We want to build a powered above-knee prosthetic leg, everything from the connector under the wearer's socket down to the foot. Limb-fitting workshops will buy it and set it up under sockets they make themselves. Their heavier patients get either a simple knee or a leg they can't afford. Plan on 300 a year. Works cost should stay near 4,000 euros, with no more than 25,000 tied up in tooling. We have machining, sheet metal, welding, castings, plastics moulding and printing, and board assembly here or close by, plus the usual suppliers of springs, rubber, composites, heat treatment, plating and standard components.

The wearer weighs up to 125 kg, with a 430 mm thigh. The knee bends 120 degrees and must hold his whole weight when bent 15 degrees, so he can take stairs. In swing, at 400 degrees a second, it may drag no more than 3.5 N m. The foot must tilt 10 degrees toe up and 19 toe down, lift 5 degrees within a quarter of a second with 0.8 kg of cover and shoe on it, and then stay put under full load. It needn't push him off. If the battery dies, he must be able to hold the knee straight by hand and the foot must keep its angle.

Keep it under 3.5 kg without foot cover, no more than 540 mm from sole to top, and within 80 mm wide at the knee so trousers go over it. The foot goes in a size 27 cover. Sockets carry the usual four-screw receiver, so the top has to be the standard male pyramid: 16 mm across, flanks undercut 14 degrees, on a dome of 25 mm radius. Fitters need at least 5 degrees of tilt each way between knee and ankle. A charge lasts 16 hours and refills overnight. Expect sweat, rain and splashes, but no wading. It will have to go through the ISO 10328 strength tests for 125 kg.

## Design

## What 125 kg does to each joint

The wearer weighs 125 × 9.81 = 1,226 N. The foot rolls off 124 mm ahead of the ankle, which gives 1,226 × 0.124 = 152 N m there. The same force passes 127 mm ahead of the knee and the top connector: 156 N m. At heel strike the lever is 56.5 mm, or 69 N m the other way.

With a 382 mm shank and a 430 mm thigh, a knee bent 15 degrees stands 53 mm off the load line. It must hold 1,226 × 0.053 = 65 N m. Lifting the shoe and cover asks only about 0.8 × 9.81 × 0.07 = 0.55 N m at the ankle. So both joints hold far more than they move.

## Holding without driving

| Choice | Alternative, at the brief's limits | Taken |
|---|---|---|
| Knee | Geared motor: 65 N m through 100:1 asks 0.65 N m, but in swing the wearer must spin it at 67 × 100 = 6,700 rpm. Dry disc: 65 / (2 × 0.15 × 0.021 m) = 10 kN of clamping | Magnetorheological brake, with no moving actuator |
| Ankle | Ball screw: 3.2 kN × 1.5 mm / 2π × 0.9 = 0.69 N m drives back on a 0.06 N m motor, so it needs a brake | Plain thread that locks itself |
| Foot | Machined aluminium leaves: about 400 MPa at each step, far over their fatigue strength | Bought carbon foot module |
| Covers | Eight moulds would use up the tooling money | Laser-sintered nylon |

## 90 N m inside a 72 mm knee

Thin steel blades are keyed alternately to the thigh housing and to a spline on the shin, with fluid between them. The 199 blades, 0.08 mm thick with 0.02 mm gaps, make about 200 films between radii of 18.5 and 23.2 mm. They give 200 × 2/3 π × (23.2³ − 18.5³) mm³ = 2.58 N m per kPa. At an estimated 35 kPa that is 90 N m.

The coil has 305 turns at 2.7 A, or 824 ampere-turns, round a 20 mm core. Core and side plates are cold-heading steel C10C. Cobalt-iron would carry more flux but costs far more, and the cheap steel reaches these 90 N m.

Thin fluid keeps swing free. At 0.11 Pa s the films drag about 2 N m at 400 degrees a second; seals and leftover magnetism bring the estimate to 2.9.

The coil stays with the shin, so its leads never cross the knee. Each fork takes 45 N m through six 3 mm dowels: 45 / (6 × 0.0152) = 490 N each. The tie rods only clamp.

## Straight, bent and locked

A urethane pad takes the end of extension over 2 mm. Then the forks' metal carries toe-off: 156 / 0.033 = 4.7 kN. A radial face stops flexion at 120 degrees.

A spring-loaded roller on an eccentric cam helps the shin forward with about 1.8 N m. For a flat battery, a 14 mm pin pushed through from side to side stands in front of a lug on the housing. A cradle on the left fork backs it there.

## An ankle that keeps its angle

A strut behind the pivot has a 48 mm lever, so toe-off pulls it with 152 / 0.048 = 3.2 kN, and 3.3 kN with the toe fully up. A hollow stepper motor turns a bronze nut on an M12 × 1.5 screw. Moving force is 0.06 × 2π × 0.22 / 0.0015 = 55 N, which gives 2.6 N m at the ankle. At 1,250 rpm the foot turns 37 degrees a second.

Two angular contact bearings take the thrust off the motor; the lower one bears 7.4 kN at rest. The 29 degrees need 24.4 mm of stroke. A foam ring stalls the motor 1 mm past either end, so the nut can't jam on metal.

## Joints the fitter can tilt

Knee and ankle each end in a pyramid, joined by a 72 mm pylon with a receiver at both ends. Each receiver lets its pyramid tilt 7 degrees. All three pyramids have stubs waisted to 10 mm, which stretch and so help to keep their preload. With the dome right on the housing's block, the brake would leave the top stub 11 mm, too short for a waist, and if its preload failed the wearer would fall. So a 7 mm neck lifts the dome and makes room for the full 15.5 mm stub. A 21 mm flange seats the top pyramid in the dome.

## How the pieces are made

| Pieces | Material | Process and what it asks |
|---|---|---|
| Housing, forks, shin frame, ankle frame, foot bracket | aluminium 7075-T6 | milled; rounded inside corners |
| Core, side plates | cold-heading steel C10C | turned |
| Blades | spring steel | blanked; 59,700 a year repay two dies |
| Inner spline | stainless steel 303 | grooves drilled, then outside milled through them |
| Pyramids, pylon, pins | stainless steel 420 | turned, tempered or hardened; pyramid threads rolled after tempering |
| Motor housing, lead screw | 42CrMo4 | turned; radii at the loaded corners |
| Motor cap, sleeve nuts | stainless steel 303 | turned |
| Rotor nut, tappet | phosphor bronze | turned |
| Lock buttons | aluminium 6061-T6 | turned |
| Sensor arm | stainless steel 304 | laser-cut, one bend |
| Covers, ankle shell, trim, caps | PA12 | laser-sintered, painted |
| Keypad, boot | EPDM | pressed in moulds |
| Stop pad | TPU | milled from block |
| Battery pads, stop buffer | foam | cut from sheet |
| Extension spring | spring steel | coiled, shot-peened |
| Two circuit boards | FR4 | populated and reflowed |

Bearings, seals, fluid, coil, motor, sensors, battery and foot are bought.

## One battery, one cable

A 14.8 V, 1.9 Ah pack in the calf holds 28 Wh, or 1.76 W over 16 hours. One 4 mm cable winds round the pylon to the ankle board and carries power and data, so the fitter can tilt the joints without pulling on it. Battery, socket and link leads lie in loops and are plugged in through the empty battery pocket.

## Building and service

The brake is stacked in the housing, closed, clamped between the forks and filled under vacuum. Shin frame and front covers follow. The strut is built apart, then pinned to ankle frame and foot bracket. The pylon joins knee and ankle; cable, battery, calf cover and side covers come last.

Two screws free the calf cover and battery. A set screw reached through the hood frees the upper strut pin, and with it the ankle shell. Drawing the motor's spindle out loads its bonded upper bearing backward, so that bearing is then replaced.

## Check against the brief

| Target | Verdict |
|---|---|
| Whole weight at 15 degrees | To be tested: 90 N m estimated, 65 needed |
| Hard stair descent | Missed: about 84 N m at worst, up to 125 needed |
| Drag under 3.5 N m | To be tested: 2.9 estimated |
| Knee 120 degrees; foot 10 up, 19 down | Met: stop face at 120; 24.4 mm of stroke, 1 mm spare at each end |
| 5 degrees in 0.25 s | To be tested: 0.14 s at running speed |
| Foot stays put, power on or off | To be tested: the thread locks itself |
| Knee held straight by hand | To be tested: pin lock; until it is in, a dead battery leaves the knee free, so the leg must warn him early |
| Under 3.5 kg | Met: 3.0 kg |
| Up to 540 mm tall | Met: 491 mm |
| Up to 80 mm wide at the knee | Met: 72 mm |
| Size 27 cover | To be tried: foot bought in that size, but bracket and ankle must clear the cover |
| Standard pyramid | Met: 16 mm across, 14 degrees, 25 mm dome radius |
| 5 degrees of tilt | Met: 7; beyond 3, a longer screw on the far side |
| 16 hours | To be tested: the boards take 2 × 3.3 × 0.1 = 0.66 W, which leaves 1.1 W; a day's draw of brake and motor must be worked out |
| Overnight charge | Met: 1.9 Ah at 0.5 A, about 4 hours |
| Sweat, rain, splashes | To be tested, once the boards are coated and the bare aluminium forks and frames anodised; the model has neither yet |
| ISO 10328 | To be tested; its static loads are well over his weight, and must first be worked through knee, stubs and strut |
| 4,000 euros, 25,000 tooling | Not costed; plain pole steel, printed covers and the bought foot serve it, but pieces, dies and moulds must be priced before release |

Trade-offs, with what must change before any patient gets this leg (the model still lacks the 125 N m brake, and the larger seats or preload for the adapters):

- Hard stair descent can ask up to 1 N m per kg, or 125 N m. This knee misses that: it yields at 90, and at about 84 with a hot coil and a flat pack. That can throw him down the stairs, so the brake must hold 125 N m even then and still drag no more than 3.5 in swing, perhaps at a cost in weight. Half as many films again, in the same field, would hold 84 × 1.5 = 126 N m but drag at least 2 × 1.5 + 0.9 = 3.9, so radii, flux and fluid have to be worked out together.
- The top pyramid's seat needs 21 of its stub's 28 kN to stay shut, so even with the waist its preload needs watching in the fatigue test. If it fails he falls. The two adapters' 28 mm seats carry all 156 N m: to stay fully shut they need 156 / 0.0044 = 35 kN, and get 28. They miss that, so seat or preload must grow.
- The pyramids' threads and the extension spring have little fatigue margin; the spring lasts only if it is well peened. A thread that breaks drops the wearer, so the pyramids' threads are rolled after tempering. Enough margin isn't shown yet: how much of toe-off's 156 N m reaches each thread must still be worked out, and set against what a rolled thread bears.
- The boot breathes through a 1.5 mm hole, which rules out wading.

design.py (build123d, millimetres) builds the pieces and their assembly, and ends with product, the parts list, where each made piece names the folder of its shop programs. Its other words: bodies: what moves as one, the first standing still; joins: how the copies of a body hold; joints: a tree, each at 0 in the pose drawn; holds_by: the pair that keeps a setting, or hand, or load; flexible: thin and springy; stops: copies that meet at the end of a range; loops: pins that close a linkage; couples: gears, screws, belts and cables; followers: pushed along until they touch; springs: their two ends; cables: drawn only; order: each copy with the way it comes from, and how far; show: about six seconds of the product at work; stands: false if it is held, hung or bolted down; mounted: what a wall, door or bench holds; carries: the load of its use; yearly: how many are made in a year; spec: the ratings, loads, sizes and flows of such a product; drives: what moves each axis. Part 1 of 4:

FILE: design.py
import functools
import math
from bisect import bisect
from itertools import accumulate

from build123d import *


# ---------------------------------------------------------------- Axes. The toe points to -x, the load line is x = y = 0.
KNEE_Z, KNEE_FLEXION = 433, 120
ANKLE_X, ANKLE_Z = -3, 51
TOE_UP, TOE_DOWN = 10, 19
RIGHT, REAR = (0, 1, 0), (1, 0, 0)
WALL, SEAM = 2, 0.5  # covers
LEAD_IN, SMALL_LEAD_IN = 0.4, 0.3
RUNNING = 0.04  # play of a machined running fit


def polar(radius, angle):
    """A point of the side view (x, z); the angle runs from straight up toward the heel."""
    return radius * math.sin(math.radians(angle)), radius * math.cos(math.radians(angle))


def turned(point, angle):
    """A point of the side view, turned so that the top goes toward the heel."""
    return tuple(Vector(*point).rotate(Axis.Z, -angle))[:2]


def tan(angle):
    return math.tan(math.radians(angle))


# ---------------------------------------------------------------- Pyramid joints: the standard four-sided prosthetic adapter
PYRAMID_FLATS, PYRAMID_D, PYRAMID_FLANK, PYRAMID_UNDERCUT = 16, 19.5, 9, 14
COLLAR_D, COLLAR_H, CROWN, CROWN_R = 16.5, 2, 0.8, 30
DOME_R, DOME_RISE = 25, 23.6  # the spherical seat, and its centre under the collar
STUB_D, STUB_PITCH, STUB_L = 14, 1, 15.5
WAIST_D, WAIST_R, WAIST_END = 10, 2, -6.5  # the thread runs out in the waist, where the stub stretches, and so keeps its preload at each step
# Each stub is tightened to 70 N m, or 28 kN. At toe-off the top seat needs 21 kN to stay shut, and is pressed with 230 MPa; it bears 410.
TIMING_SHIM = 0.3  # picked from 0.2 to 0.45 in steps of 0.01, so that the tight stub stands square, with one of its two cross holes at the pin
TOP_COLLAR_D, FLARE_R, FLANGE_D, FLANGE_PLAY, FLANGE_SUNK = 18, 2, 21, 0.2, 2.5  # the top pyramid's collar flares into a flange, which is sunk in the dome
CROSS_PIN_D, CROSS_PIN_L, CROSS_PIN_DEPTH, CROSS_HOLE_D = 3, 24, 10.5, 3.5  # the pin only keeps the stub from unscrewing
ADAPTER_BOSS_D, ADAPTER_BOSS_H, ADAPTER_SEAT = 28, 5, 15
PYLON_L, PYLON_D, PYLON_BORE, RECEIVER_D, RECEIVER_RIM_D = 72, 31, 24, 38, 35
RECEIVER_RIM = 12  # over the adapter's foot
FACET, FACET_R, SCREW_MOUTH_D = 18.2, 30, 9.4  # the four flatter faces between a receiver's screws
TILT_HALF, TILT_R, TILT_DEPTH = 12.2, 6, 15.5  # the square pocket in which a pyramid tilts 7 degrees each way
SET_SCREW_D, SET_SCREW_L, SET_SCREW_HEIGHT = 8, 12, 10.2  # height of the tip over the rim; beyond 3 degrees of tilt the fitter takes M8 x 16 on the far side

# ---------------------------------------------------------------- Knee brake, about the knee axis
# The sealed gaps are filled with magnetorheological fluid. 824 ampere-turns give 0.67 T in the 200 films, and 90 N m.
# The blades are gauged as a stack, to 0.1 over all of them.
INNER_BLADES, BLADE_T, BLADE_GAP, STACK_HALF = 99, 0.08, 0.02, 10
BLADE_PITCH = BLADE_T + BLADE_GAP
SPLINE_TEETH, GROOVE_D, TOOTH_D = 12, 3, 2.9
HOUSING_R, HOUSING_HALF, HOUSING_BORE, OUTER_TOOTH_R = 29, 22, 47, 23.1
OUTER_BLADE_D, OUTER_BLADE_BORE, INNER_BLADE_D, INNER_BLADE_BORE = 46.8, 37, 46.4, 36.6
SPLINE_D, SPLINE_BORE, INNER_TOOTH_R = 36.4, 25.6, 18.4
PLATE_D, PLATE_T, PILOT_D, PILOT_H, SPLINE_PILOT_H = 49.2, 5, 15, 2, 1.2  # a side plate has a pilot into its fork and one into the spline
CORE_D, CORE_HALF, SPIGOT_D, SPIGOT_L, COIL_HALF = 20, STACK_HALF - SPLINE_PILOT_H - 0.02, 10, 6, STACK_HALF - SPLINE_PILOT_H - 0.1
SEAL_BORE, SEAL_ID, SEAL_W, SEAL_LIP, SEAL_SQUEEZE, SEAL_GROOVE = 49.4, 46, 2.3, 0.35, 0.2, 2.6  # the seals slide back in their grooves as the fluid warms and swells
SEAL_RIDGE, SEAL_RAMP = 46.6, 20  # a seal goes on heel first over this low ridge, stretched by 1.7 %; ridge and bore have lead-ins of this angle
PORTS, PORT_Y, PLUG_D, PLUG_L = (120, 300), 7, 4, 4  # the fluid is drawn in at one port by a vacuum at the other; each opens into a gallery along the blades
ROD_D, ROD_R, ROD_L, NUT_ROOM = 3, 15.2, 48, 8  # the wall of a fork's pocket is hollowed so wide for the nut driver
RODS = [polar(ROD_R, a) for a in (0, 120, 240)]
# Six dowels are bonded into the spline first. They clock side plates and forks as these go on, and lead the brake's torque into the forks; the rods only clamp.
BRAKE_DOWEL, DOWEL_SEAT, DOWEL_SLIP = (3, 40), 3.03, 3.08
BRAKE_DOWELS = [polar(ROD_R, hand * a) for hand in (-1, 1) for a in (30, 60, 150)]
LEAD_ANGLE, LEAD_R, LEAD_BUSH, LEAD_D = 180, (CORE_D + SPLINE_BORE) / 4, (2.4, 4), 2.3
LEAD_HOLE = polar(LEAD_R, LEAD_ANGLE)
BEARING_D, BEARING_OD, BEARING_B, BEARING_BALL, BEARING_BALLS = 40, 52, 7, 3.5, 40  # each bears 7.5 kN: walking asks 4.1, the wearer's whole weight on the flexion stop 6.4
BEARING_Y, BEARING_SEAT, BEARING_HUB = STACK_HALF + PLATE_T, BEARING_OD - 0.02, BEARING_D + 0.01  # M7 and k5, each against a shoulder
HEAD_HALF, HEAD_TOP, DOME_H, TOP_SEAT = 20, 31, 8, 46  # the block, and the dome on its neck, which makes room for the stub over the brake
FLANGE_SEAT = TOP_SEAT - FLANGE_SUNK
STOP_REACH, STOP_GIVE, STOP_CORNER = 36.5, 3.5, 2.1  # the pad gives so many degrees, or 2 mm; then the forks' metal carries the wearer
FLEXION_FACE = 36  # the flexion stop is radial, at this angle from straight up, so that its lever is 34 mm
PAD_H, PAD_Y, PAD_ROOM, SHELF_H = 12, (4.5, 14.5), 0.5, 12
CAM_CENTRE, CAM_R, CAM_Y = (6.4, -1.8), 28, (-12.5, 4)  # 1.8 N m toward straight up to 35 degrees; past 74 it keeps the shin tucked in
LUG_R, LUG_Y, LOCK_PLAY = 34.5, -7.5, 0.5  # the play is in degrees
INSIDE_R = 3.2  # inside corners left by the 6 mm cutter
ARM_ANGLE, ARM_R, ARM_Y, ARM_T, ARM_W, ARM_BEND, ARM_END = -55, 28.3, 28, 1, 3, 5.5, 18.5
SENSOR_D, SENSOR_H, SENSOR_EARS, SENSOR_FLANGE, SENSOR_SHAFT, SENSOR_FLAT = 16, 7.5, 13, 1.5, 4, 1.5

# ---------------------------------------------------------------- Forks, shin frame, lock and extension assist
FORK_IN, FORK_OUT, FORK_R, FORK_END = 22.5, 27.5, 22.5, -92
FORK_WEB, FORK_POCKET, FORK_SHOULDER = 19, 36, 43
SADDLE_Y, SADDLE_R = 13, 29.5
FORK_SCREWS = [(x, z) for x in (-8, 7) for z in (-60, -83)]
PEGS, PEG_D, PEG_ROOM, PEG_LEDGE = [(-24, -9), (8, -24.2)], 6, 7.5, 25.5
PEG_BARB, PEG_W, PEG_SLOT, PEG_ROOT = 6.8, 4, 2.2, 32
DOWELS, DOWEL_DEPTH = [(-22, -20), (8, -42)], 3  # they locate a side cover and take its knocks, so the pegs only hold it on
FRAME_HALF, FRAME_TOP, FRAME_FOOT, FRAME_FOOT_HALF, FRAME_TAPER = 15, -47, -186, 17, -162
FRAME_Y, FRAME_LEAD_IN = FORK_IN - 0.01, 1  # it slides in between the forks
POCKET_HALF, POCKET_TOP, POCKET_BOTTOM, POCKET_FLOOR, POCKET_R = 17.5, -97.5, -167, -11, 5.5
WINDOW, WINDOW_Z = (31, 9), -158.5
COVER_SCREWS = [(s * y, z) for y, z in ((14, -71.5), (11.5, -178)) for s in (-1, 1)]
CALF_SCREWS = (-80, -180)
LOCK_AT, LOCK_TRAVEL, BUTTON_D, BUTTON_T = (-13.5, -35), 6, 16, 3
LOCK_D, LOCK_WAIST, LOCK_NECK, LOCK_SEAT, DETENT_Y, DETENT_DEPTH = 14, 4.5, (-13, 7.5), 24.5, 18, 0.5
LOCK_ROOT = 1  # the radius at both ends of the waist
CRADLE_Y, CRADLE_R, CRADLE_TOP, CRADLE_REAR = -LOCK_NECK[0] - LOCK_TRAVEL, LUG_R + 0.7, -27, -11  # it reaches in as far as the closed lock's thick end
ROLLER_D, ROLLER_BORE, ROLLER_B, ROLLER_PIN_HOLE = 16, 5, 5, 4.98
ROLLER_Z = CAM_CENTRE[1] - math.sqrt((CAM_R + ROLLER_D / 2) ** 2 - CAM_CENTRE[0] ** 2)
TAPPET_D, TAPPET_TOP, TAPPET_L, TAPPET_SLOT, TAPPET_TRAVEL = 18, 4.5, 26, 13, (-0.8, 6)  # the cam uses -0.4, with the pad fully pressed, to 5.4; the screw in the keyway keeps the spring in
TAPPET_HEAD_D, TAPPET_HEAD_L = 14, 9.5  # the head passes the housing's lug
KEY_Z, KEY_W, KEY_FLOOR = -54.5, 3.2, 6.5
SPRING_D, SPRING_WIRE, SPRING_COILS, SPRING_FREE, SPRING_SEAT = 17.2, 2.8, 7, 45.2, -95
DRAIN_D, DRAIN_Z = 3, SPRING_SEAT + 1  # lets water and air out from under the tappet
SPRING_FITTED = ROLLER_Z + TAPPET_TOP - TAPPET_L - SPRING_SEAT
BATTERY, BATTERY_Z, FOAM_T, FOAM_FITTED = (41, 34, 52), -127, 3, 2.1
BATTERY_X = POCKET_FLOOR + FOAM_FITTED + BATTERY[0] / 2
BOARD_T, SPACER_H = 1.6, 3
KNEE_BOARD, KNEE_BOARD_Z = (38, 96), -125
KNEE_BOARD_HOLES = [(y, z) for y in (-15, 15) for z in (-44, 34)]
BRIDGE_AT, GAP_PAD = (7.5, 23.5), (12, 10, 3.5)  # the coil's bridge on the board, and the soft pad behind it that leads its heat into the frame
GAUGE, GAUGE_X, GAUGE_Z = (8, 0.3, 14), 10.5, -130  # the front pair and the rear pair are a full bridge each, and give weight and heel or toe moment apart
JACK_Z = -164

# ---------------------------------------------------------------- Knee covers, about the knee axis
# Rows of a skin: height, reach to the front, reach to the rear, half width, fullness in front and behind (2 is an ellipse).
KNEE_ROWS = [(-190.6, 26, 27, 25, 3.2, 3.2), (-167, 28.5, 29.5, 26.5, 3.2, 3.2), (-128, 33, 35.5, 29.5, 3.6, 3.3), (-103, 35, 38.5, 32, 3.8, 3.4),
             (-88, 36, 38.5, 33, 3.9, 3.4), (-64, 36.5, 32.5, 33.5, 3.9, 3.5), (-48, 36.5, 26.5, 33.5, 3.9, 3.7), (-33, 36.5, 24, 33.5, 3.8, 3.8),
             (-25, 39, 25, 34, 3.7, 3.8), (-15, 43, 31, 35, 3.7, 3.7), (0, 45, 34.5, 36, 3.7, 3.7), (12, 45, 33, 35.5, 3.7, 3.7),
             (22, 42.5, 27.5, 34, 3.7, 3.7), (28, 38, 21.5, 31.5, 3.7, 3.6), (31, 32, 16.5, 28.5, 3.7, 3.5), (32, 26, 12, 25.5, 3.7, 3.5)]
HUMP_ROWS = [(-187, 23, 16.5), (-178, 38.5, 20), (-174, 40, 20), (-128, 40, 20), (-90, 35, 15)]  # height, reach to the rear, half width
HUMP_R = 8
SLOT_HALF, SLOT_FRONT, SLOT_END = 20.5, -23.5, -42  # the way of the dome
RAIL_Y, SIDE_SEAM_Z, BUTTON_WELL, WELL_EDGE = 24.5, -65, 17.5, 0.8
TOP_FACET = [(25, 32.4), (32, 28.2), (32, 32.4)]  # the bevel along a side cover's top, seen from the front
SIDE_SEAM = [(-42, 45), (-42, -7, 55), (-24, -39, 90), (-3, SIDE_SEAM_Z, 30), (60, SIDE_SEAM_Z), (60, 45)]
CALF_SEAM = [(-1, -58), (8.5, -69, 14), (8.5, -155, 300), (7, -200), (60, -200), (60, -58)]
KNEECAP_ROUND, KNEECAP_TIP = -34, -64
KNEECAP_SCREWS = [(-34, 20.5), (-27.5, -50)]  # under the heads
KNEEL_RIB_Y, KNEEL_RIB_W = 16.5, 3
ALIGNMENT_MARKS = [(-10, 1), (-5, 1), (0, 2.5), (5, 1), (10, 1)]
CABLE_D, CABLE_OUT = 4, (20.5, 13)
RELIEF_NECK, RELIEF_FLANGE, RELIEF_SLOT = (5.4, 3.5), (7.5, 1.5), 4.4  # diameter and length of the collars moulded on the link cable
SOUND_HOLES = [(-21.8, y) for y in (-6, -2, 2, 6)]  # under the beeper

# ---------------------------------------------------------------- Foot. The bracket's origin lies on its sole, under the pivot.
ROOT_SLOPE, FLAT_SLOPE, TOE_SLOPE = 20, 8, 21
PIVOT_H, EAR_AT, EAR_R = 19.5, (48, 11), 8
BRACKET_HALF, BOSS_Y, BOSS_R, FLANGE_H = 17.5, (-14, 8), 8.5, 4.5
NOSE, NOSE_LEDGE, NOSE_LIFT, NOSE_R, EYE_SLOT = [(-19, 2.5), (-13.3, 19)], (-8.8, 19.5), -9, 17, 39  # the sole lifts off the blade toward the nose
ROOT_BOLTS, ROOT_BOLT_HOLE = (12, 29), 9
ROOT_WASHER = (8.4, 16, 1.6)
# The blades are carbon-epoxy leaves. Under the wearer's weight toe and heel give 16 mm each, at 400 MPa; the laminate bears 1000.
ROOT_T, FLAT_T, TOE_T = 7, 4.5, 3
HEEL_T, HEEL_SWELL, HEEL_MOST_T, HEEL_END_T = 4.8, 2, 5.5, 3.5  # from the bolts the heel blade swells at this angle, and thins again behind its arch
ROOT_BEND, ROOT_R, ROOT_RUN, TOE_BEND = 38.5, 250, 48.4, -46.5  # the blades' origin lies between the two bolts, where they touch
TOE_END, ROOT_END, HEEL_START, HEEL_END = -82, 127, -11, 151
SOLE_R, TOE_OFF = 190, -48  # the curve under the forefoot, and where the wearer rolls off it
HEEL_ARCH, HEEL_FALL, HEEL_TAPER, HEEL_LOW, HEEL_RISE, HEEL_R = 83, 25, 1.5, 127, 4, 70
SPLIT_W, TOE_SPLIT_END, HEEL_SPLIT_END = 1.2, 72, 45
FOOT_BOLT_Y, FOOT_BOLT_HOLE, FOOT_WASHER, SPOT_FACE = 15, 6.6, (18, 1.6), (22, 0.3)
SLEEVE_D, SLEEVE_HEAD, SLEEVE_L = 9, (14, 1.5), HEEL_T - 0.2
BOSS_LEAD_IN, EYE_FLARE = 1.5, 52.5  # lead-ins on the crown of the boss, and at the mouth of the gap for the eye

# ---------------------------------------------------------------- Ankle, about its pivot
LOAD_X = -ANKLE_X
UPPER_PIN = (19.5, 91.5)
LOWER_PIN = turned((EAR_AT[0], EAR_AT[1] - PIVOT_H), -ROOT_SLOPE)
PIN_D, UPPER_PIN_L, PIVOT_D = 6, 47, 10
PIN_GROOVE_Y, PIN_GROOVE_D, PIN_GROOVE_W, PIN_SCREW_D = -10, 5.2, 4, 4  # the set screw that keeps the upper pin
KEEPER_AT, KEEPER_SEAT, KEEPER_HOLE = (EAR_AT[0], EAR_AT[1] - 5.1), BRACKET_HALF - 1.7, 8.5  # the heads of two screws keep the lower pin
ANKLE_HALF, CHEEK_R, ANKLE_TOP, ANKLE_SHOULDER, ANKLE_HEAD_HALF, CHEEK_GAP_TOP = 21.5, 9.5, 100, 83, 14, 15
BUSH_WALL, PIVOT_BUSH, EYE_BUSH_L = 1, (7, 18), 10  # wrapped bushes to ISO 3547, the pivot's by length and flange
BUSH_TAPER, BUSH_TAPER_L, BUSH_BEND = 0.4, 0.6, 1  # a bush's lead-in, and the chamfer that clears the bend under its flange
EYE_R, EYE_HALF, EYE_GAP_FRONT, EYE_LEAD_IN = 7.3, EYE_BUSH_L / 2, 11.8, 0.3
CHEEK_Y = (BOSS_Y[0] - BUSH_WALL - 0.05, BOSS_Y[1] + BUSH_WALL + 0.05)
EAR_Y = EYE_HALF + 0.2
PIVOT_END, MAGNET, ENCODER_D, ENCODER_Y = 15, (6, 2.5), 14, 18
LEAD_GROOVE, LEAD_GROOVE_W = (-11, 28), 3
TRIM_SCREWS, TRIM_SCREW_SEAT, COLUMN_REAR, MOTOR_WAY = [(-16, 32), (16, 32)], 2 - CHEEK_R, 11, (18, 62)
EAR_MOUTH = 26.6  # behind this the gap for the eye flares
SHELL_PIP, PIP_D, PIP_H, PIP_HOLE = (4, 16), 4, 0.7, 2
ANKLE_BOARD, ANKLE_BOARD_Z, ANKLE_BOARD_HOLES = (32, 58), 65, [(-12, 8), (12, -16)]
ANKLE_ROWS = [(-14, 22, 57, 24.5, 5, 3), (19, 22.5, 57, 24.5, 4.6, 3), (29, 23.5, 57, 24.5, 4.2, 3), (39, 25.5, 57, 24.5, 3.8, 3), (49, 27, 57, 24.5, 3.6, 3),
              (59, 28, 57, 24.5, 3.6, 3), (69, 28, 55, 24.5, 3.6, 3), (79, 28, 51, 24.5, 3.6, 3), (89, 27.5, 45, 24.5, 3.5, 2.9), (94, 27, 40.5, 24, 3.3, 2.8),
              (98, 26, 37, 23.5, 3.1, 2.7), (102, 24, 30, 22.5, 2.7, 2.5), (104.6, 21.5, 23, 21, 2.1, 2.1)]
SHELL_R, SCOOP_R, NOTCH_TOP = 12, 55, 2
TRIM_SEAM = [(23, 112), (33, 86, 54), (28.5, 56, 62), (9.5, 28, 12), (12.5, 8, 40), (12, -2), (80, -2), (80, 112)]
TRIM_EDGE = [(12, 0), (28, 31, 45), (70, 57)]
OVAL_R, OVAL_REACH, OVAL_LEAN, OVAL_FLOOR, OVAL_RIM, OVAL_T, OVAL_BEVEL = 10.3, 24.5, 14, 24, 25, 1.8, (2.2, 0.8)
KEYPAD = [(-12, 94.5, 8), (12, 94.5, 8), (13.5, 65, 110), (8.5, 42, 34), (0, 30.5, 4.5), (-8.5, 42, 34), (-13.5, 65, 110)]
KEYS = [[(-7, 59.3, 1.2), (0, 61.3, 15), (7, 59.3, 1.2), (5.5, 70, 14), (0, 77.5, 2.5), (-5.5, 70, 14)], [(6.5, 54.2, 1.2), (0, 52.2, 15), (-6.5, 54.2, 1.2), (-5, 44, 14), (0, 36.5, 2.5), (5, 44, 14)]]
KEY_SWITCH_Z, EMBLEM_Z, EMBLEM, EMBLEM_GROOVE, EMBLEM_FLOOR = (66, 47), 84, (14, 10.5), 0.6, -24.7
LAMP_Z, LAMP_D, LIGHT_PIPE = 56.7, 1.5, (-15.7, 10)
LAMPS = [(y, LAMP_Z) for y in (-3.5, 0, 3.5)]
KEYPAD_SEAT, KEYPAD_FLOOR, KEYPAD_PROUD, KEY_PROUD, KEY_STEM = -20.5, -19, 0.8, 1.8, -18.9
KEY_TRAVEL, KEY_WEB = 1.2, 0.5  # a switch closes after 0.75
CABLE_IN, CABLE_SEAT, CABLE_NOTCH = (30.5, 8), 99.3, 12

# ---------------------------------------------------------------- Strut: z runs from the upper pin to the lower one
STRUT_L = math.dist(UPPER_PIN, LOWER_PIN)
STRUT_LEAN = math.degrees(math.atan2(LOWER_PIN[0] - UPPER_PIN[0], UPPER_PIN[1] - LOWER_PIN[1]))
MOTOR_D, MOTOR_TOP, MOTOR_FLOOR, HEAD_POCKET = 37, 9, 14, (6.5, 3)
SHANK_ROOT, UPPER_EYE_ROOT, LOWER_EYE_ROOT, CORNER_R = 3, 1, 0.5, 0.3  # the strut is pulled with 3.2 kN and pushed with 1.7 kN at each step, so its inside corners are round
CAP_START, CAP_THREAD, CAP_RELIEF, CAP_PILOT, CAP_PILOT_L, CAP_SEAT = 38, 34, 1.5, 34.5, 2, 46
MOTOR_END, NOSE_D, NOSE_HOLE, SPANNER_R, SPANNER_HOLE = 56.5, (27, 26), 16.8, 10.7, (2.5, 3)
# Two angular contact bearings, face to face, centre the rotor and carry the wearer; the larger one takes the pull of toe-off.
ROTOR_BEARING, THRUST_BEARING, ROTOR_BALL, ROTOR_BALLS = (15, 28, 7), (17, 30, 7), 3.97, (13, 14)
UPPER_BEARING, LOWER_BEARING, RING_SHOULDER = MOTOR_FLOOR + 0.5, 42, 3.5  # a shoulder is so much smaller across than its seat
SHIM = (ROTOR_BEARING[0], 21, 0.5)  # picked at assembly, to take all end play out of the bearings
# The upper bearing lies in the housing, behind the stator, before the rotor comes, so its journal slides in by hand: dry to pick the shim, then with
# slow-curing retaining compound, as on both outer rings. Only the lower inner ring is pressed on, with the nut's collar on the anvil.
BOND_PLAY = 0.02  # on the diameter
STATOR_D, STATOR_BORE, STATOR_Z, WINDING_H, WINDING, ROTOR_D, ROTOR_BORE = 32, 22, (25, 37), 3, (3, 6.5), 21.5, 18
SCREW_D, SCREW_PITCH, SCREW_RELIEF, STEM_D, TIP_HOLE = 12, 1.5, 1.5, 4.2, 12  # at 1.2 times the wearer's weight the thread swings by 33 MPa; it bears 49
STROKE = [round(math.dist(UPPER_PIN, turned(LOWER_PIN, angle)) - STRUT_L, 2) for angle in (-TOE_DOWN, TOE_UP)]
# The end stop is a foam ring between two washers that slide on the screw's stem. So far past either end of the range it meets the nut
# or the housing's floor, and stalls the motor at 55 N, from which 0.04 N m frees it. No metal closes on the turning nut.
OVERRUN, BUFFER_D, BUFFER_T, BUFFER_WASHER = 1, 10, 3, (4.3, 12, 1)
SCREW_TIP = MOTOR_FLOOR + OVERRUN - STROKE[0]
SCREW_START = SCREW_TIP + BUFFER_T + 2 * BUFFER_WASHER[2]
NUT_TOP = SCREW_START + STROKE[1] + OVERRUN
SCREW_COLLAR, SCREW_NECK, BOOT_HOLE, BOOT_LIP = 76, 77.5, 12.5, 1.5
BOOT_TOP, BOOT_CUFF, BOOT_SEAT, BOOT_R, BOOT_VALLEY, BOOT_WALL, BOOT_FOLDS = 47, 4, 34.6, 19.6, 15.7, 1.7, 4
BOOT_GROOVE, BOOT_GROOVE_W, BOOT_STRETCH = 33, 2, 0.4
BOOT_VENT_D, BOOT_VENT = 1.5, (12, 0)  # the boot breathes and drains at the lowest place of its floor
MOTOR_LEAD = Rot(0, 0, 40) * Pos(MOTOR_D / 2, 0, 23.5) * Rot(0, 90, 0)  # the hole for the motor's lead; it is in one piece with the eye, so it always faces the frame


# ================================================================ Sketching helpers
def side(y):
    """The plane of the side view at y: a sketch's x is x, and its y is z."""
    return Plane.XZ.offset(-y)


def front(x):
    """The plane of the front view at x: a sketch's x is y, and its y is z."""
    return Plane.YZ.offset(x)


def outline(points, grow=0):
    """A polygon; a third number rounds that corner."""
    corners = [p[:2] for p in points]
    clockwise = sum(a[0] * b[1] - b[0] * a[1] for a, b in zip(corners, corners[1:] + corners[:1])) < 0
    with BuildSketch() as sketch:
        Polygon(*(corners[::-1] if clockwise else corners), align=None)
        for x, y, *radius in points:
            if radius:
                fillet(sketch.vertices().sort_by_distance((x, y, 0))[0], radius[0])
        if grow:
            offset(amount=grow)
    return sketch.sketch


def symmetric(half):
    """An outline from its half above the x axis."""
    return outline([(x, -y, *r) for x, y, *r in half] + half[::-1])


def disc(diameter, *places):
    with BuildSketch() as sketch:
        with Locations(*(places or [(0, 0)])):
            Circle(diameter / 2)
    return sketch.sketch


def box(x0, x1, y0, y1, radius=0):
    return outline([(*p, radius) if radius else p for p in ((x0, y0), (x1, y0), (x1, y1), (x0, y1))])


def merged(*sketches, blend=0):
    """Sketches as one, with the inside corners between them rounded."""
    with BuildSketch() as sketch:
        for s in sketches:
            add(s)
        if blend:
            face = sketch.face()
            ring = lambda v: sum(face.is_inside(Vector(v) + Vector(0.2, 0).rotate(Axis.Z, a)) for a in range(2, 360, 4))
            fillet([v for v in face.outer_wire().vertices() if ring(v) > 47], blend)
    return sketch.sketch


def half_section(profile):
    """The section of a turned piece from (diameter, z) points; a third number is the radius of the arc that ends there."""
    with BuildSketch(Plane.XZ) as sketch:
        with BuildLine():
            for a, b in zip(profile[-1:] + profile[:-1], profile):
                ends = (a[0] / 2, a[1]), (b[0] / 2, b[1])
                RadiusArc(*ends, b[2]) if len(b) > 2 else Line(*ends)
        make_face()
    return sketch.sketch


def ring(bore, outer, z0, z1):
    return half_section([(bore, z0), (outer, z0), (outer, z1), (bore, z1)])


def countersink(d, depth):
    """A hole for a countersunk screw of size d, down from z = 0."""
    hole, head = 1.1 * d, 2.24 * d
    with BuildPart() as cutter:
        revolve(half_section([(0, 0), (head, 0), (hole, (hole - head) / 2), (hole, -depth), (0, -depth)]), Axis.Z)
    return cutter.part


def mouth(d, size=LEAD_IN):
    """The chamfer at the mouth of a hole that goes down from z = 0."""
    with BuildPart() as cutter:
        revolve(half_section([(0, -size), (d, -size), (d + 2 * size, 0), (0, 0)]), Axis.Z)
    return cutter.part


def facing(at, way):
    """A place whose z points that way."""
    return Plane(at, z_dir=way).location


# ================================================================ Skins
def section(z, front, rear, half, n_front, n_rear):
    """The level outline of a skin: a superellipse on each side of the load line."""
    edges, turns = [], [k * math.pi / 400 for k in range(401)]
    for reach, n in ((-front, n_front), (rear, n_rear)):
        fine = [Vector(reach * math.sin(t) ** (2 / n) * (0 < k < 400), half * math.copysign(abs(math.cos(t)) ** (2 / n), math.cos(t)), z) for k, t in enumerate(turns)]
        run = [0, *accumulate((b - a).length for a, b in zip(fine, fine[1:]))]
        spots = [(bisect(run, s := run[-1] * k / 12) - 1, s) for k in range(1, 12)]
        points = [fine[0], *(fine[i] + (fine[i + 1] - fine[i]) * ((s - run[i]) / (run[i + 1] - run[i])) for i, s in spots), fine[-1]]
        way = Vector(math.copysign(run[-1] / 12, reach), 0, 0)
        edges.append(Edge.make_spline(points, [way, -way], parameters=list(range(13)), scale=False))
    return Wire(edges)


def resampled(rows, count):
    """Rows at even steps, on curves that pass through the given ones and never overshoot them."""
    steps = [math.hypot(b[0] - a[0], max(abs(v - u) for u, v in zip(a[1:4], b[1:4]))) for a, b in zip(rows, rows[1:])]
    rates = [[(v - u) / h for u, v in zip(a, b)] for a, b, h in zip(rows, rows[1:], steps)]
    slopes = [rates[0], *([2 * p * q / (p + q) if p * q > 0 else 0 for p, q in zip(a, b)] for a, b in zip(rates, rates[1:])), rates[-1]]
    out = []
    for i in range(count):
        s, k = i * sum(steps) / (count - 1), 0
        while k < len(steps) - 1 and s > steps[k]:
            s, k = s - steps[k], k + 1
        t, h = s / steps[k], steps[k]
        out.append([(1 + 2 * t) * (1 - t) ** 2 * a + t * (1 - t) ** 2 * h * p + t * t * (3 - 2 * t) * b + t * t * (t - 1) * h * q
                    for a, b, p, q in zip(rows[k], rows[k + 1], slopes[k], slopes[k + 1])])
    return out


def skin(rows, count, wall=0):
    """The smooth body through the rows; with a wall, the room inside it."""
    if wall:
        fine = resampled(rows, 800)
        heights = [rows[0][0] + wall, *(r[0] for r in rows[1:] if r[0] < rows[-1][0] - wall - 0.5), rows[-1][0] - wall]
        rows = [(z, *(min(r[i] - math.sqrt(wall ** 2 - (r[0] - z) ** 2) for r in fine if abs(r[0] - z) < wall) for i in (1, 2, 3)),
                 *min(fine, key=lambda r: abs(r[0] - z))[4:]) for z in heights]
    return Solid.make_loft([section(*r) for r in resampled(rows, count)])


def hump(wall=0):
    """The swelling of the calf over the battery."""
    with BuildPart() as body:
        loft([Plane.XY.offset(z + wall * (z < -175)) * box(0, reach - wall, wall - half, half - wall, HUMP_R - wall) for z, reach, half in HUMP_ROWS], ruled=True)
    return body.part


@functools.cache
def knee_skin(wall=0):
    return skin(KNEE_ROWS, 44, wall)


@functools.cache
def knee_shell():
    return knee_skin() - knee_skin(WALL)


@functools.cache
def ankle_skin(wall=0):
    return skin(ANKLE_ROWS, 24, wall).translate((LOAD_X, 0, 0))


def ankle_profile(wall=0):
    """The side view that trims the ankle's skin: the scoop, the round cheek and the hood's lower edge. The room inside is open behind."""
    lower = [(0, wall - SHELL_R), (70, wall - SHELL_R)] if wall else [(0, 0), *TRIM_EDGE]
    with BuildSketch() as sketch:
        add(outline([(-40, 112), (-40, 0), (0, 0), *lower[not wall:], (70, 112)]))
        Circle(SHELL_R - wall)
        with Locations((-SHELL_R - SCOOP_R, 0)):
            Circle(SCOOP_R + wall, mode=Mode.SUBTRACT)
    return sketch.sketch


@functools.cache
def ankle_body(wall=0):
    with BuildPart() as body:
        add(ankle_skin(wall))
        extrude(side(0) * ankle_profile(wall), 40, both=True, mode=Mode.INTERSECT)
    return body.part


# ================================================================ Knee brake
def housing_round():
    return disc(2 * HOUSING_R)


def housing_outline(layer, top=HEAD_TOP):
    """Layer 1 has the head with its two stop faces, layer 2 the cam as well, layer 3 the lug too, which is hollowed to the lock pin."""
    brow, nape = (2 - STOP_REACH, 13), polar(STOP_REACH, FLEXION_FACE)
    crest = lambda x, below: (x + (top - HEAD_TOP) * (x - below[0]) / (HEAD_TOP - below[1]), top)
    head = outline([(-STOP_REACH, 0, 0.5), (*brow, 6), crest(-HEAD_HALF, brow), crest(HEAD_HALF, nape), nape, (0, 0)])
    lug = outline([polar(26, 210), polar(32, 194), polar(LUG_R, 193), (*polar(LUG_R, 180), 4), polar(26, 150), (0, 0)]) - disc(LOCK_D, turned(LOCK_AT, -LOCK_PLAY))
    return merged(*[housing_round(), head, disc(2 * CAM_R, CAM_CENTRE), lug][:layer + 1], blend=INSIDE_R if layer > 1 else STOP_CORNER)


def arm_notch():
    with BuildSketch() as sketch:
        with Locations(polar(ARM_R + 1.2, ARM_ANGLE)):
            SlotCenterToCenter(2, ARM_W + 0.1, rotation=90 - ARM_ANGLE)
    return sketch.sketch


def teeth(radius):
    return [polar(radius, 360 * (k + 0.5) / SPLINE_TEETH) for k in range(SPLINE_TEETH)]


GALLERIES = [polar(OUTER_TOOTH_R, a) for a in PORTS]
PORT_PLACES = [Pos(0, PORT_Y, 0) * Rot(0, a, 0) for a in PORTS]


def dome_d(below_seat):
    """Diameter of the spherical seat so far under the collar."""
    return 2 * math.sqrt(DOME_R ** 2 - (DOME_RISE - below_seat) ** 2)


def dome_drop(diameter):
    """How far under the collar the spherical seat has that diameter."""
    return DOME_RISE - math.sqrt(DOME_R ** 2 - diameter ** 2 / 4)


def make_knee_housing():
    """Outer spline of the brake; it carries the dome and turns with the thigh."""
    with BuildPart() as housing:
        extrude(side(0) * housing_round(), HOUSING_HALF, both=True)
        extrude(side(0) * housing_outline(1), HEAD_HALF, both=True)
        extrude(side(CAM_Y[0]) * housing_outline(2), CAM_Y[1] - CAM_Y[0], dir=RIGHT)
        extrude(side(CAM_Y[0]) * housing_outline(3), LUG_Y - CAM_Y[0], dir=RIGHT)
        revolve(half_section([(0, HEAD_TOP), (dome_d(DOME_H), HEAD_TOP), (dome_d(DOME_H), TOP_SEAT - DOME_H), (dome_d(0), TOP_SEAT, -DOME_R), (0, TOP_SEAT)]), Axis.Z)
        seats = [(SEAL_BORE, STACK_HALF), (SEAL_BORE, BEARING_Y - LEAD_IN / tan(SEAL_RAMP)), (SEAL_BORE + 2 * LEAD_IN, BEARING_Y), (BEARING_SEAT, BEARING_Y),
                 (BEARING_SEAT, HOUSING_HALF - LEAD_IN), (BEARING_SEAT + 2 * LEAD_IN, HOUSING_HALF), (0, HOUSING_HALF)]
        for hand in (-90, 90):
            revolve(Rot(hand, 0, 0) * half_section([(0, 0), (HOUSING_BORE, 0), (HOUSING_BORE, STACK_HALF), *seats]), Axis.Y, mode=Mode.SUBTRACT)
        add(facing((0, STACK_HALF, 0), RIGHT) * mouth(HOUSING_BORE), mode=Mode.SUBTRACT)
        extrude(side(0) * disc(GROOVE_D, *teeth(OUTER_TOOTH_R), *GALLERIES), STACK_HALF, both=True, mode=Mode.SUBTRACT)
        for place in PORT_PLACES:
            extrude(place * disc(PLUG_D), STOP_REACH + 1, mode=Mode.SUBTRACT)
        extrude(side(ARM_END - 0.5) * arm_notch(), 5, dir=RIGHT, mode=Mode.SUBTRACT)
        extrude(Plane.XY.offset(FLANGE_SEAT) * disc(FLANGE_D + FLANGE_PLAY), FLANGE_SUNK, mode=Mode.SUBTRACT)
        extrude(Plane.XY.offset(FLANGE_SEAT) * disc(STUB_D), -STUB_L - 3, mode=Mode.SUBTRACT)
        extrude(front(0) * disc(CROSS_PIN_D, (0, FLANGE_SEAT - CROSS_PIN_DEPTH)), STOP_REACH, both=True, mode=Mode.SUBTRACT)
    return housing.part


def outer_blade_outline():
    return merged(disc(OUTER_BLADE_D), disc(TOOTH_D, *teeth(OUTER_TOOTH_R)))


def toothed_bore(diameter, tooth):
    with BuildSketch() as sketch:
        Circle(diameter / 2)
        add(disc(tooth, *teeth(INNER_TOOTH_R)), mode=Mode.SUBTRACT)
    return sketch.sketch


def make_outer_blade():
    with BuildPart() as blade:
        extrude(outer_blade_outline(), BLADE_T)
        Hole(OUTER_BLADE_BORE / 2)
    return blade.part


def make_inner_blade():
    with BuildPart() as blade:
        extrude(disc(INNER_BLADE_D), BLADE_T)
        extrude(toothed_bore(INNER_BLADE_BORE, TOOTH_D), BLADE_T, mode=Mode.SUBTRACT)
    return blade.part


def make_inner_spline():
    with BuildPart() as spline:
        revolve(solid_of([(SPLINE_D, -STACK_HALF), *chamfered(SPLINE_D, -STACK_HALF, STACK_HALF)[2:]]), Axis.Z)
        Hole(SPLINE_BORE / 2)
        for d, places in ((GROOVE_D, teeth(INNER_TOOTH_R)), (ROD_D + 0.1, RODS), (DOWEL_SEAT, BRAKE_DOWELS)):
            with Locations(*places):
                Hole(d / 2)
        with Locations(*[facing((0, 0, end * STACK_HALF), (0, 0, end)) for end in (-1, 1)]):
            add(mouth(SPLINE_BORE, SMALL_LEAD_IN), mode=Mode.SUBTRACT)
        with Locations(*[(*p, STACK_HALF) for p in BRAKE_DOWELS]):
            add(mouth(DOWEL_SEAT, SMALL_LEAD_IN), mode=Mode.SUBTRACT)
    return spline.part


def make_brake_fluid():
    """All the sealed room: the way that winds between the blades, the rings before and inside the seals, and the two galleries.
    The room is 5.5 ml; the 0.9 ml of it in the splines' grooves and round the blades' teeth aren't drawn"""
    blades = [((SPLINE_D, INNER_BLADE_D) if (k + INNER_BLADES) % 2 else (OUTER_BLADE_BORE, HOUSING_BORE), k * BLADE_PITCH) for k in range(-INNER_BLADES, INNER_BLADES + 1)]
    cup, floor = (SEAL_ID + 2 * SEAL_LIP, SEAL_BORE - 2 * SEAL_LIP), SEAL_START + SEAL_W - 2 * SEAL_LIP
    before_seal = half_section([*SEAL_WAY, (cup[0], SEAL_START), (cup[0], floor), (cup[1], floor), (cup[1], SEAL_START), (SEAL_BORE, SEAL_START), (SEAL_BORE, 0)])
    with BuildPart() as fluid:
        revolve(ring(SPLINE_D, HOUSING_BORE, -STACK_HALF, STACK_HALF) - [ring(*span, z - BLADE_T / 2, z + BLADE_T / 2) for span, z in blades], Axis.Z)
        extrude(disc(GROOVE_D, *GALLERIES) - disc(OUTER_BLADE_D), STACK_HALF, both=True)
        for turn in (0, 180):
            revolve(Rot(turn, 0, 0) * Pos(0, 0, STACK_HALF) * before_seal, Axis.Z)
    return fluid.part


def chamfered(d, z0, z1, c=LEAD_IN):
    """A length of one diameter with both ends chamfered."""
    return [(d - 2 * c, z0), (d, z0 + c), (d, z1 - c), (d - 2 * c, z1)]


SPIGOT = SPIGOT_D - 0.03
CORE_PROFILE = [(SPIGOT - 2 * LEAD_IN, -STACK_HALF - SPIGOT_L), (SPIGOT, LEAD_IN - STACK_HALF - SPIGOT_L), (SPIGOT, -CORE_HALF), (CORE_D, -CORE_HALF),
                (CORE_D, CORE_HALF), (SPIGOT, CORE_HALF), (SPIGOT, STACK_HALF + SPIGOT_L - LEAD_IN), (SPIGOT - 2 * LEAD_IN, STACK_HALF + SPIGOT_L)]


def solid_of(profile):
    """The section of a turned piece without a bore."""
    return half_section([(0, profile[0][1]), *profile, (0, profile[-1][1])])


def make_core():
    with BuildPart() as core:
        revolve(solid_of(CORE_PROFILE), Axis.Z)
    return core.part


RELIEF = 0.3  # keeps the rim off the bearing's outer ring
SEAL_START, SPLINE_PILOT = (PLATE_T - SEAL_GROOVE) / 2, SPLINE_BORE - 0.03
SEAL_WAY = [(SEAL_ID, 0), (SEAL_RIDGE, (SEAL_RIDGE - SEAL_ID) / 2 / tan(SEAL_RAMP)), (SEAL_RIDGE, SEAL_START)]
PLATE_INSIDE = [*chamfered(SPLINE_PILOT, -SPLINE_PILOT_H, 0, SMALL_LEAD_IN)[:2], (SPLINE_PILOT, 0), *SEAL_WAY]
PLATE_OUTSIDE = [(PLATE_D, SEAL_START + SEAL_GROOVE), (PLATE_D, PLATE_T - RELIEF), (FORK_SHOULDER, PLATE_T - RELIEF), (FORK_SHOULDER, PLATE_T),
                 (PILOT_D - 0.03, PLATE_T), *chamfered(PILOT_D - 0.03, PLATE_T, PLATE_T + PILOT_H)[2:]]
PLATE_HOLES = [(ROD_D + 0.1, RODS), (DOWEL_SLIP, BRAKE_DOWELS), (LEAD_BUSH[1], [LEAD_HOLE])]
SPIGOT_LEAD_IN = 0.6


def make_side_plate():
    """Pole plate: leads the flux from the core into the blades, and carries the seal in a half-open groove."""
    with BuildPart() as plate:
        revolve(solid_of([*PLATE_INSIDE, (SEAL_ID, SEAL_START), (SEAL_ID, SEAL_START + SEAL_GROOVE), *PLATE_OUTSIDE]), Axis.Z)
        for d, places in [(SPIGOT_D, [(0, 0)]), *PLATE_HOLES]:
            with Locations(*places):
                Hole(d / 2)
        add(facing((0, 0, -SPLINE_PILOT_H), (0, 0, -1)) * mouth(SPIGOT_D, SPIGOT_LEAD_IN), mode=Mode.SUBTRACT)
        with Locations(*[facing(p, (0, 0, -1)) for p in BRAKE_DOWELS]):
            add(mouth(DOWEL_SLIP, SMALL_LEAD_IN), mode=Mode.SUBTRACT)
    return plate.part


def make_coil():
    with BuildPart() as coil:
        revolve(ring(CORE_D + 0.1, SPLINE_BORE - 0.3, -COIL_HALF, COIL_HALF), Axis.Z)
    return coil.part


def make_seal():
    """A PTFE jacket, open toward the fluid; the spring between its lips is left out"""
    with BuildPart() as seal:
        revolve(ring(SEAL_ID - SEAL_SQUEEZE, SEAL_BORE + SEAL_SQUEEZE, 0, SEAL_W), Axis.Z)
        revolve(ring(SEAL_ID + 2 * SEAL_LIP, SEAL_BORE - 2 * SEAL_LIP, 0, SEAL_W - 2 * SEAL_LIP), Axis.Z, mode=Mode.SUBTRACT)
    return seal.part


def bearing(bore, outer, width, ball, count):
    """Outer ring with its two seals, balls in their cage, and inner ring."""
    pitch = (bore + outer) / 2
    lands, rings = (pitch - 0.6 * ball, pitch + 0.6 * ball), []
    for d0, d1 in ((lands[1], outer), (bore, lands[0])):
        with BuildPart() as race:
            with BuildSketch(Plane.XZ):
                with Locations(((d0 + d1) / 4, width / 2)):
                    Rectangle((d1 - d0) / 2, width)
                chamfer(vertices(), 0.3)
                with Locations((pitch / 2, width / 2)):
                    Circle(ball * 0.52, mode=Mode.SUBTRACT)
            revolve(axis=Axis.Z)
            for z in (0.4, width - 1) * (d1 == outer):
                revolve(ring(lands[0] + 0.1, d0, z, z + 0.6), Axis.Z)
        rings.append(race.part)
    with BuildPart() as balls:
        revolve(ring(pitch - 1, pitch + 1, width / 2 - 0.6, width / 2 + 0.6 * ball), Axis.Z)
        with Locations((0, 0, width / 2)):
            with PolarLocations(pitch / 2, count):
                Sphere(ball / 2)
    return rings[0], balls.part, rings[1]


FORK_FRONT = [(1 - STOP_REACH, 0, 0.5), (-34, -12, 20), (-26, -30, 20)]

def fork_outline():
    leg = outline([*FORK_FRONT, (-25, FRAME_TOP - 1, 4), (-17, -58, 8), (-17, FORK_END, 6), (FRAME_HALF, FORK_END, 6), (FRAME_HALF, 0)])
    return merged(leg, disc(2 * FORK_R), blend=INSIDE_R)


def saddle_outline():
    """The rib under the housing: extension stop in front, flexion stop behind, and the seat on the shin frame."""
    stop = FLEXION_FACE + KNEE_FLEXION
    with BuildSketch() as sketch:
        add(outline([turned((-45, 0), -STOP_GIVE), (-45, FRAME_TOP), (FRAME_TOP * tan(stop), FRAME_TOP), (0, 0)]))
        add(fork_outline(), mode=Mode.INTERSECT)
        Circle(SADDLE_R, mode=Mode.SUBTRACT)
        fillet(sketch.vertices().sort_by_distance((*polar(SADDLE_R, stop), 0))[0], STOP_CORNER)
        fillet(sketch.vertices().sort_by_distance((-SADDLE_R, 0, 0))[0], STOP_CORNER)
    return sketch.sketch


def before_housing(z0, z1):
    """The strip between the housing and the fork's front edge."""
    with BuildSketch() as sketch:
        add(box(-45, -10, z0, z1))
        add(fork_outline(), mode=Mode.INTERSECT)
        Circle(SADDLE_R, mode=Mode.SUBTRACT)
    return sketch.sketch


def shelf_outline():
    """The right fork's shelf reaches in as far as the cam, and carries the stop pad."""
    return before_housing(-PAD_H - SHELF_H, -PAD_H)


def cradle_outline():
    """The left fork's cradle backs the lock pin where the lug presses on it; lug and cam pass inside it."""
    with BuildSketch() as sketch:
        add(box(-45, CRADLE_REAR, FRAME_TOP, CRADLE_TOP))
        add(fork_outline(), mode=Mode.INTERSECT)
        Circle(CRADLE_R, mode=Mode.SUBTRACT)
    return sketch.sketch


def pad_ledge():
    return box(-STOP_REACH - 6, 6 - SADDLE_R, -PAD_H, 8, INSIDE_R)


def lead_notch():
    """The coil's plug goes through the pilot bore, and its lead then slips into this notch."""
    with BuildSketch() as sketch:
        SlotCenterPoint(polar(LEAD_R - 2.5, LEAD_ANGLE), LEAD_HOLE, LEAD_BUSH[1] + 0.2)
    return sketch.sketch


SENSOR_SCREWS = [(-SENSOR_EARS, 0), (SENSOR_EARS, 0)]


def fork(right):
    with BuildPart() as part:
        extrude(side(FORK_IN) * fork_outline(), FORK_OUT - FORK_IN, dir=RIGHT)
        extrude(side(SADDLE_Y) * saddle_outline(), FORK_IN - SADDLE_Y, dir=RIGHT)
        if not right:
            extrude(side(CRADLE_Y) * cradle_outline(), SADDLE_Y - CRADLE_Y, dir=RIGHT)
        hub = [(BEARING_HUB - 2 * LEAD_IN, BEARING_Y), (BEARING_HUB, BEARING_Y + LEAD_IN), (BEARING_HUB, HOUSING_HALF), (FORK_SHOULDER, HOUSING_HALF), (FORK_SHOULDER, FORK_IN)]
        revolve(Rot(-90, 0, 0) * solid_of(hub), Axis.Y)
        for diameter, places, y0, y1 in ((FORK_POCKET, [(0, 0)], FORK_WEB, FORK_OUT), (PILOT_D, [(0, 0)], 0, FORK_OUT), (ROD_D + 0.1, RODS, 0, FORK_OUT),
                                         (LOCK_D, [LOCK_AT], 0, FORK_OUT), (BUTTON_D + 1, [LOCK_AT], LOCK_SEAT, FORK_OUT),
                                         (PEG_D, PEGS, FORK_IN, FORK_OUT), (PEG_ROOM, PEGS, FORK_IN, PEG_LEDGE), (PEG_D, DOWELS, FORK_OUT - DOWEL_DEPTH, FORK_OUT),
                                         (DOWEL_SLIP, BRAKE_DOWELS, 0, FORK_OUT), (NUT_ROOM, RODS, FORK_WEB, FORK_OUT)):
            extrude(side(y0) * disc(diameter, *places), y1 - y0, dir=RIGHT, mode=Mode.SUBTRACT)
        with Locations(*[facing((x, BEARING_Y, z), (0, -1, 0)) for x, z in BRAKE_DOWELS]):
            add(mouth(DOWEL_SLIP), mode=Mode.SUBTRACT)
        with Locations(*[facing((x, FORK_OUT, z), RIGHT) for x, z in FORK_SCREWS]):
            add(countersink(5, FORK_OUT - FORK_IN), mode=Mode.SUBTRACT)
        if right:
            extrude(side(PAD_Y[0]) * shelf_outline(), SADDLE_Y - PAD_Y[0], dir=RIGHT)
            extrude(side(SADDLE_Y) * pad_ledge(), PAD_Y[1] + PAD_ROOM - SADDLE_Y, dir=RIGHT, mode=Mode.SUBTRACT)
            extrude(side(0) * disc(2.5, *SENSOR_SCREWS), FORK_OUT, dir=RIGHT, mode=Mode.SUBTRACT)
            extrude(front(LOCK_AT[0]) * disc(PLUNGER_D, (DETENT_Y, LOCK_AT[1])), -15, mode=Mode.SUBTRACT)
        else:
            extrude(side(0) * lead_notch(), FORK_OUT, dir=RIGHT, mode=Mode.SUBTRACT)
            mirror(about=Plane.XZ, mode=Mode.REPLACE)
    return part.part


def make_right_fork():
    return fork(True)


def make_left_fork():
    return fork(False)


def pad_outline():
    with BuildSketch() as sketch:
        add(before_housing(-PAD_H, 0))
        fillet(sketch.vertices().sort_by_distance((-SADDLE_R, 0, 0))[0], STOP_CORNER)
    return sketch.sketch


def make_stop_pad():
    """Urethane of 55 Shore D: over its 2 mm it takes 800 N and 1 J."""
    with BuildPart() as pad:
        extrude(pad_outline(), PAD_Y[1] - PAD_Y[0])
    return pad.part


def make_knee_sensor():
    with BuildPart() as sensor:
        with BuildSketch():
            SlotCenterToCenter(2 * SENSOR_EARS, 6)
            add(disc(2.7, *SENSOR_SCREWS), mode=Mode.SUBTRACT)
        extrude(amount=SENSOR_FLANGE)
        extrude(disc(SENSOR_D), SENSOR_H)
        extrude(Plane.XY.offset(1) * disc(SENSOR_SHAFT + 0.06), SENSOR_H, mode=Mode.SUBTRACT)
        extrude(Plane.XY.offset(1) * disc(8.1), 2.1, mode=Mode.SUBTRACT)
    return sensor.part


def d_section(play=0):
    with BuildSketch() as sketch:
        Circle((SENSOR_SHAFT + play) / 2)
        add(box(SENSOR_FLAT + play / 2, 5, -5, 5), mode=Mode.SUBTRACT)
    return sketch.sketch


def make_knee_sensor_shaft():
    with BuildPart() as shaft:
        revolve(solid_of([(8, 1.05), (8, 3.05), (SENSOR_SHAFT, 3.05), (SENSOR_SHAFT, ARM_Y - FORK_WEB)]), Axis.Z)
        extrude(Plane.XY.offset(ARM_Y - FORK_WEB) * d_section(), ARM_T + 0.8)
    return shaft.part


ARM_HUB_D, ARM_PLAY = 9, 0.1


def make_sensor_arm():
    """Turns the sensor's shaft with the housing."""
    straight = ARM_R - ARM_BEND
    with BuildPart() as arm:
        extrude(merged(disc(ARM_HUB_D), box(0, straight, -ARM_W / 2, ARM_W / 2), blend=2), ARM_T)
        with BuildSketch(Plane.XZ):
            with Locations((straight, -ARM_BEND)):
                Circle(ARM_BEND + ARM_T)
                Circle(ARM_BEND, mode=Mode.SUBTRACT)
                Rectangle(10, 10, align=Align.MIN, mode=Mode.INTERSECT)
            add(box(ARM_R, ARM_R + ARM_T, ARM_END - ARM_Y, -ARM_BEND))
        extrude(amount=ARM_W / 2, both=True)
        extrude(d_section(ARM_PLAY), ARM_T, mode=Mode.SUBTRACT)
    return arm.part


# ================================================================ Shin frame, lock and extension assist
def frame_outline():
    half = [(FRAME_Y - FRAME_LEAD_IN, FRAME_TOP), (FRAME_Y, FRAME_TOP - 2 * FRAME_LEAD_IN), (FRAME_Y, FRAME_TAPER, 20), (FRAME_FOOT_HALF, FRAME_FOOT, 2)]
    return outline(half + [(-y, *rest) for y, *rest in half[::-1]])


def battery_pocket():
    return box(-POCKET_HALF, POCKET_HALF, POCKET_BOTTOM, POCKET_TOP, POCKET_R)


def plug_window():
    return box(-WINDOW[0] / 2, WINDOW[0] / 2, WINDOW_Z - WINDOW[1] / 2, WINDOW_Z + WINDOW[1] / 2, INSIDE_R)


KNEE_BOARD_SCREWS = [(y, KNEE_BOARD_Z + z) for y, z in KNEE_BOARD_HOLES]
FORK_SCREW_DEPTH, BOARD_SCREW_DEPTH, CALF_SCREW_DEPTH, DRAIN_DEPTH = 12.5, 8, 7, 16


def make_shin_frame():
    """The two rails beside the battery pocket are the gauged beams."""
    with BuildPart() as frame:
        extrude(front(0) * frame_outline(), FRAME_HALF, both=True)
        extrude(front(POCKET_FLOOR) * battery_pocket(), 2 * FRAME_HALF, mode=Mode.SUBTRACT)
        extrude(front(0) * plug_window(), -FRAME_HALF, mode=Mode.SUBTRACT)
        extrude(front(0) * disc(3.4, *COVER_SCREWS), FRAME_HALF, both=True, mode=Mode.SUBTRACT)
        extrude(front(-FRAME_HALF) * disc(3, *KNEE_BOARD_SCREWS), BOARD_SCREW_DEPTH, mode=Mode.SUBTRACT)
        extrude(front(FRAME_HALF) * disc(3, *[(0, z) for z in CALF_SCREWS]), -CALF_SCREW_DEPTH, mode=Mode.SUBTRACT)
        extrude(front(0) * disc(3, (0, KEY_Z)), FRAME_HALF, mode=Mode.SUBTRACT)
        for hand in (-1, 1):
            extrude(side(hand * FORK_IN) * disc(5, *FORK_SCREWS), FORK_SCREW_DEPTH, dir=(0, -hand, 0), mode=Mode.SUBTRACT)
        extrude(Plane.XY.offset(SPRING_SEAT) * disc(TAPPET_D), FRAME_TOP - SPRING_SEAT, mode=Mode.SUBTRACT)
        add(Pos(0, 0, FRAME_TOP) * mouth(TAPPET_D), mode=Mode.SUBTRACT)
        extrude(side(-FORK_IN) * disc(DRAIN_D, (0, DRAIN_Z)), DRAIN_DEPTH, dir=RIGHT, mode=Mode.SUBTRACT)
        extrude(Plane.XY.offset(FRAME_FOOT) * disc(STUB_D), POCKET_BOTTOM - FRAME_FOOT, mode=Mode.SUBTRACT)
        extrude(front(0) * disc(CROSS_PIN_D, (0, FRAME_FOOT + CROSS_PIN_DEPTH)), FRAME_HALF, both=True, mode=Mode.SUBTRACT)
    return frame.part


LOCK_ENDS = (-LOCK_SEAT - LOCK_TRAVEL, LOCK_SEAT)
LOCK_SHAFT, BUTTON_STUD, BUTTON_HOLE = LOCK_D - RUNNING, (5, 7), 10
DETENTS = (DETENT_Y - LOCK_TRAVEL, DETENT_Y)
LOCK_LANDS = [(LOCK_ENDS[0], LOCK_NECK[0]), (LOCK_NECK[1], LOCK_ENDS[1])]
LOCK_PROFILE = [*chamfered(LOCK_SHAFT, *LOCK_LANDS[0]), (LOCK_WAIST + 2 * LOCK_ROOT, LOCK_NECK[0]), (LOCK_WAIST, LOCK_NECK[0] + LOCK_ROOT, LOCK_ROOT),
                (LOCK_WAIST, LOCK_NECK[1] - LOCK_ROOT), (LOCK_WAIST + 2 * LOCK_ROOT, LOCK_NECK[1], LOCK_ROOT), *chamfered(LOCK_SHAFT, *LOCK_LANDS[1])]
DETENT_R = 1.5


def make_lock_pin():
    """Pushed in from the left, its thick end stands before the housing's lug and keeps the leg straight."""
    with BuildPart() as pin:
        revolve(solid_of(LOCK_PROFILE), Axis.Z)
        with Locations(*[(0, 0, z) for z in DETENTS]):
            Torus(LOCK_SHAFT / 2 - DETENT_DEPTH + DETENT_R, DETENT_R, mode=Mode.SUBTRACT)
        for z, way in zip(LOCK_ENDS, (1, -1)):
            extrude(Plane.XY.offset(z) * disc(BUTTON_STUD[0]), way * BUTTON_HOLE, mode=Mode.SUBTRACT)
    return pin.part


BUTTON_PROFILE = [(BUTTON_STUD[0] - 1, -BUTTON_STUD[1]), (BUTTON_STUD[0], 0.5 - BUTTON_STUD[1]), (BUTTON_STUD[0], -1.6), (BUTTON_STUD[0] - 1.2, -1.6), (BUTTON_STUD[0] - 1.2, 0),
                  (BUTTON_D, 0), (BUTTON_D, BUTTON_T - 1), (BUTTON_D - 2, BUTTON_T, -1)]


def make_lock_button():
    with BuildPart() as button:
        revolve(solid_of(BUTTON_PROFILE), Axis.Z)
    return button.part


PLUNGER_D, PLUNGER_L, PLUNGER_BALL, PLUNGER_STROKE, PLUNGER_GAP = 4, 9, 2.5, 0.8, 0.2


def make_detent_body():
    r = PLUNGER_BALL / 2
    lip = 0.12 * r
    mouth = math.sqrt(r * r - (r - PLUNGER_STROKE - lip) ** 2) + 0.02
    with BuildPart() as body:
        revolve(solid_of(chamfered(PLUNGER_D, -PLUNGER_L, 0, 0.08 * PLUNGER_D)), Axis.Z)
        revolve(solid_of([(PLUNGER_BALL + 0.1, -lip - 0.6 * PLUNGER_L), (PLUNGER_BALL + 0.1, -lip), (2 * mouth, -lip), (2 * mouth, 0)]), Axis.Z, mode=Mode.SUBTRACT)
        with Locations((0, 0, -PLUNGER_L)):
            Box(2 * PLUNGER_D, 0.6, 1.4, mode=Mode.SUBTRACT)
    return body.part


def make_detent_ball():
    with BuildPart() as ball:
        with Locations((0, 0, PLUNGER_STROKE - PLUNGER_BALL / 2)):
            Sphere(PLUNGER_BALL / 2)
    return ball.part


TAPPET_STEP = TAPPET_TOP - TAPPET_HEAD_L
TAPPET_PROFILE = [*chamfered(TAPPET_D - RUNNING, TAPPET_TOP - TAPPET_L, TAPPET_STEP), (TAPPET_HEAD_D, TAPPET_STEP), *chamfered(TAPPET_HEAD_D, TAPPET_STEP, TAPPET_TOP)[2:]]
TAPPET_GAP = ROLLER_B + 0.2


def keyway():
    with BuildSketch() as sketch:
        with Locations((0, KEY_Z - ROLLER_Z + sum(TAPPET_TRAVEL) / 2)):
            SlotCenterToCenter(TAPPET_TRAVEL[1] - TAPPET_TRAVEL[0] - (KEY_W - 3), KEY_W, rotation=90)
    return sketch.sketch


def make_tappet():
    """Presses its roller on the housing's cam, which swings the shin forward."""
    with BuildPart() as tappet:
        revolve(solid_of(TAPPET_PROFILE), Axis.Z)
        extrude(side(0) * box(-TAPPET_D, TAPPET_D, TAPPET_TOP - TAPPET_SLOT, TAPPET_D), TAPPET_GAP / 2, both=True, mode=Mode.SUBTRACT)
        extrude(side(0) * disc(ROLLER_PIN_HOLE), TAPPET_D, both=True, mode=Mode.SUBTRACT)
        extrude(front(KEY_FLOOR) * keyway(), TAPPET_D, mode=Mode.SUBTRACT)
    return tappet.part
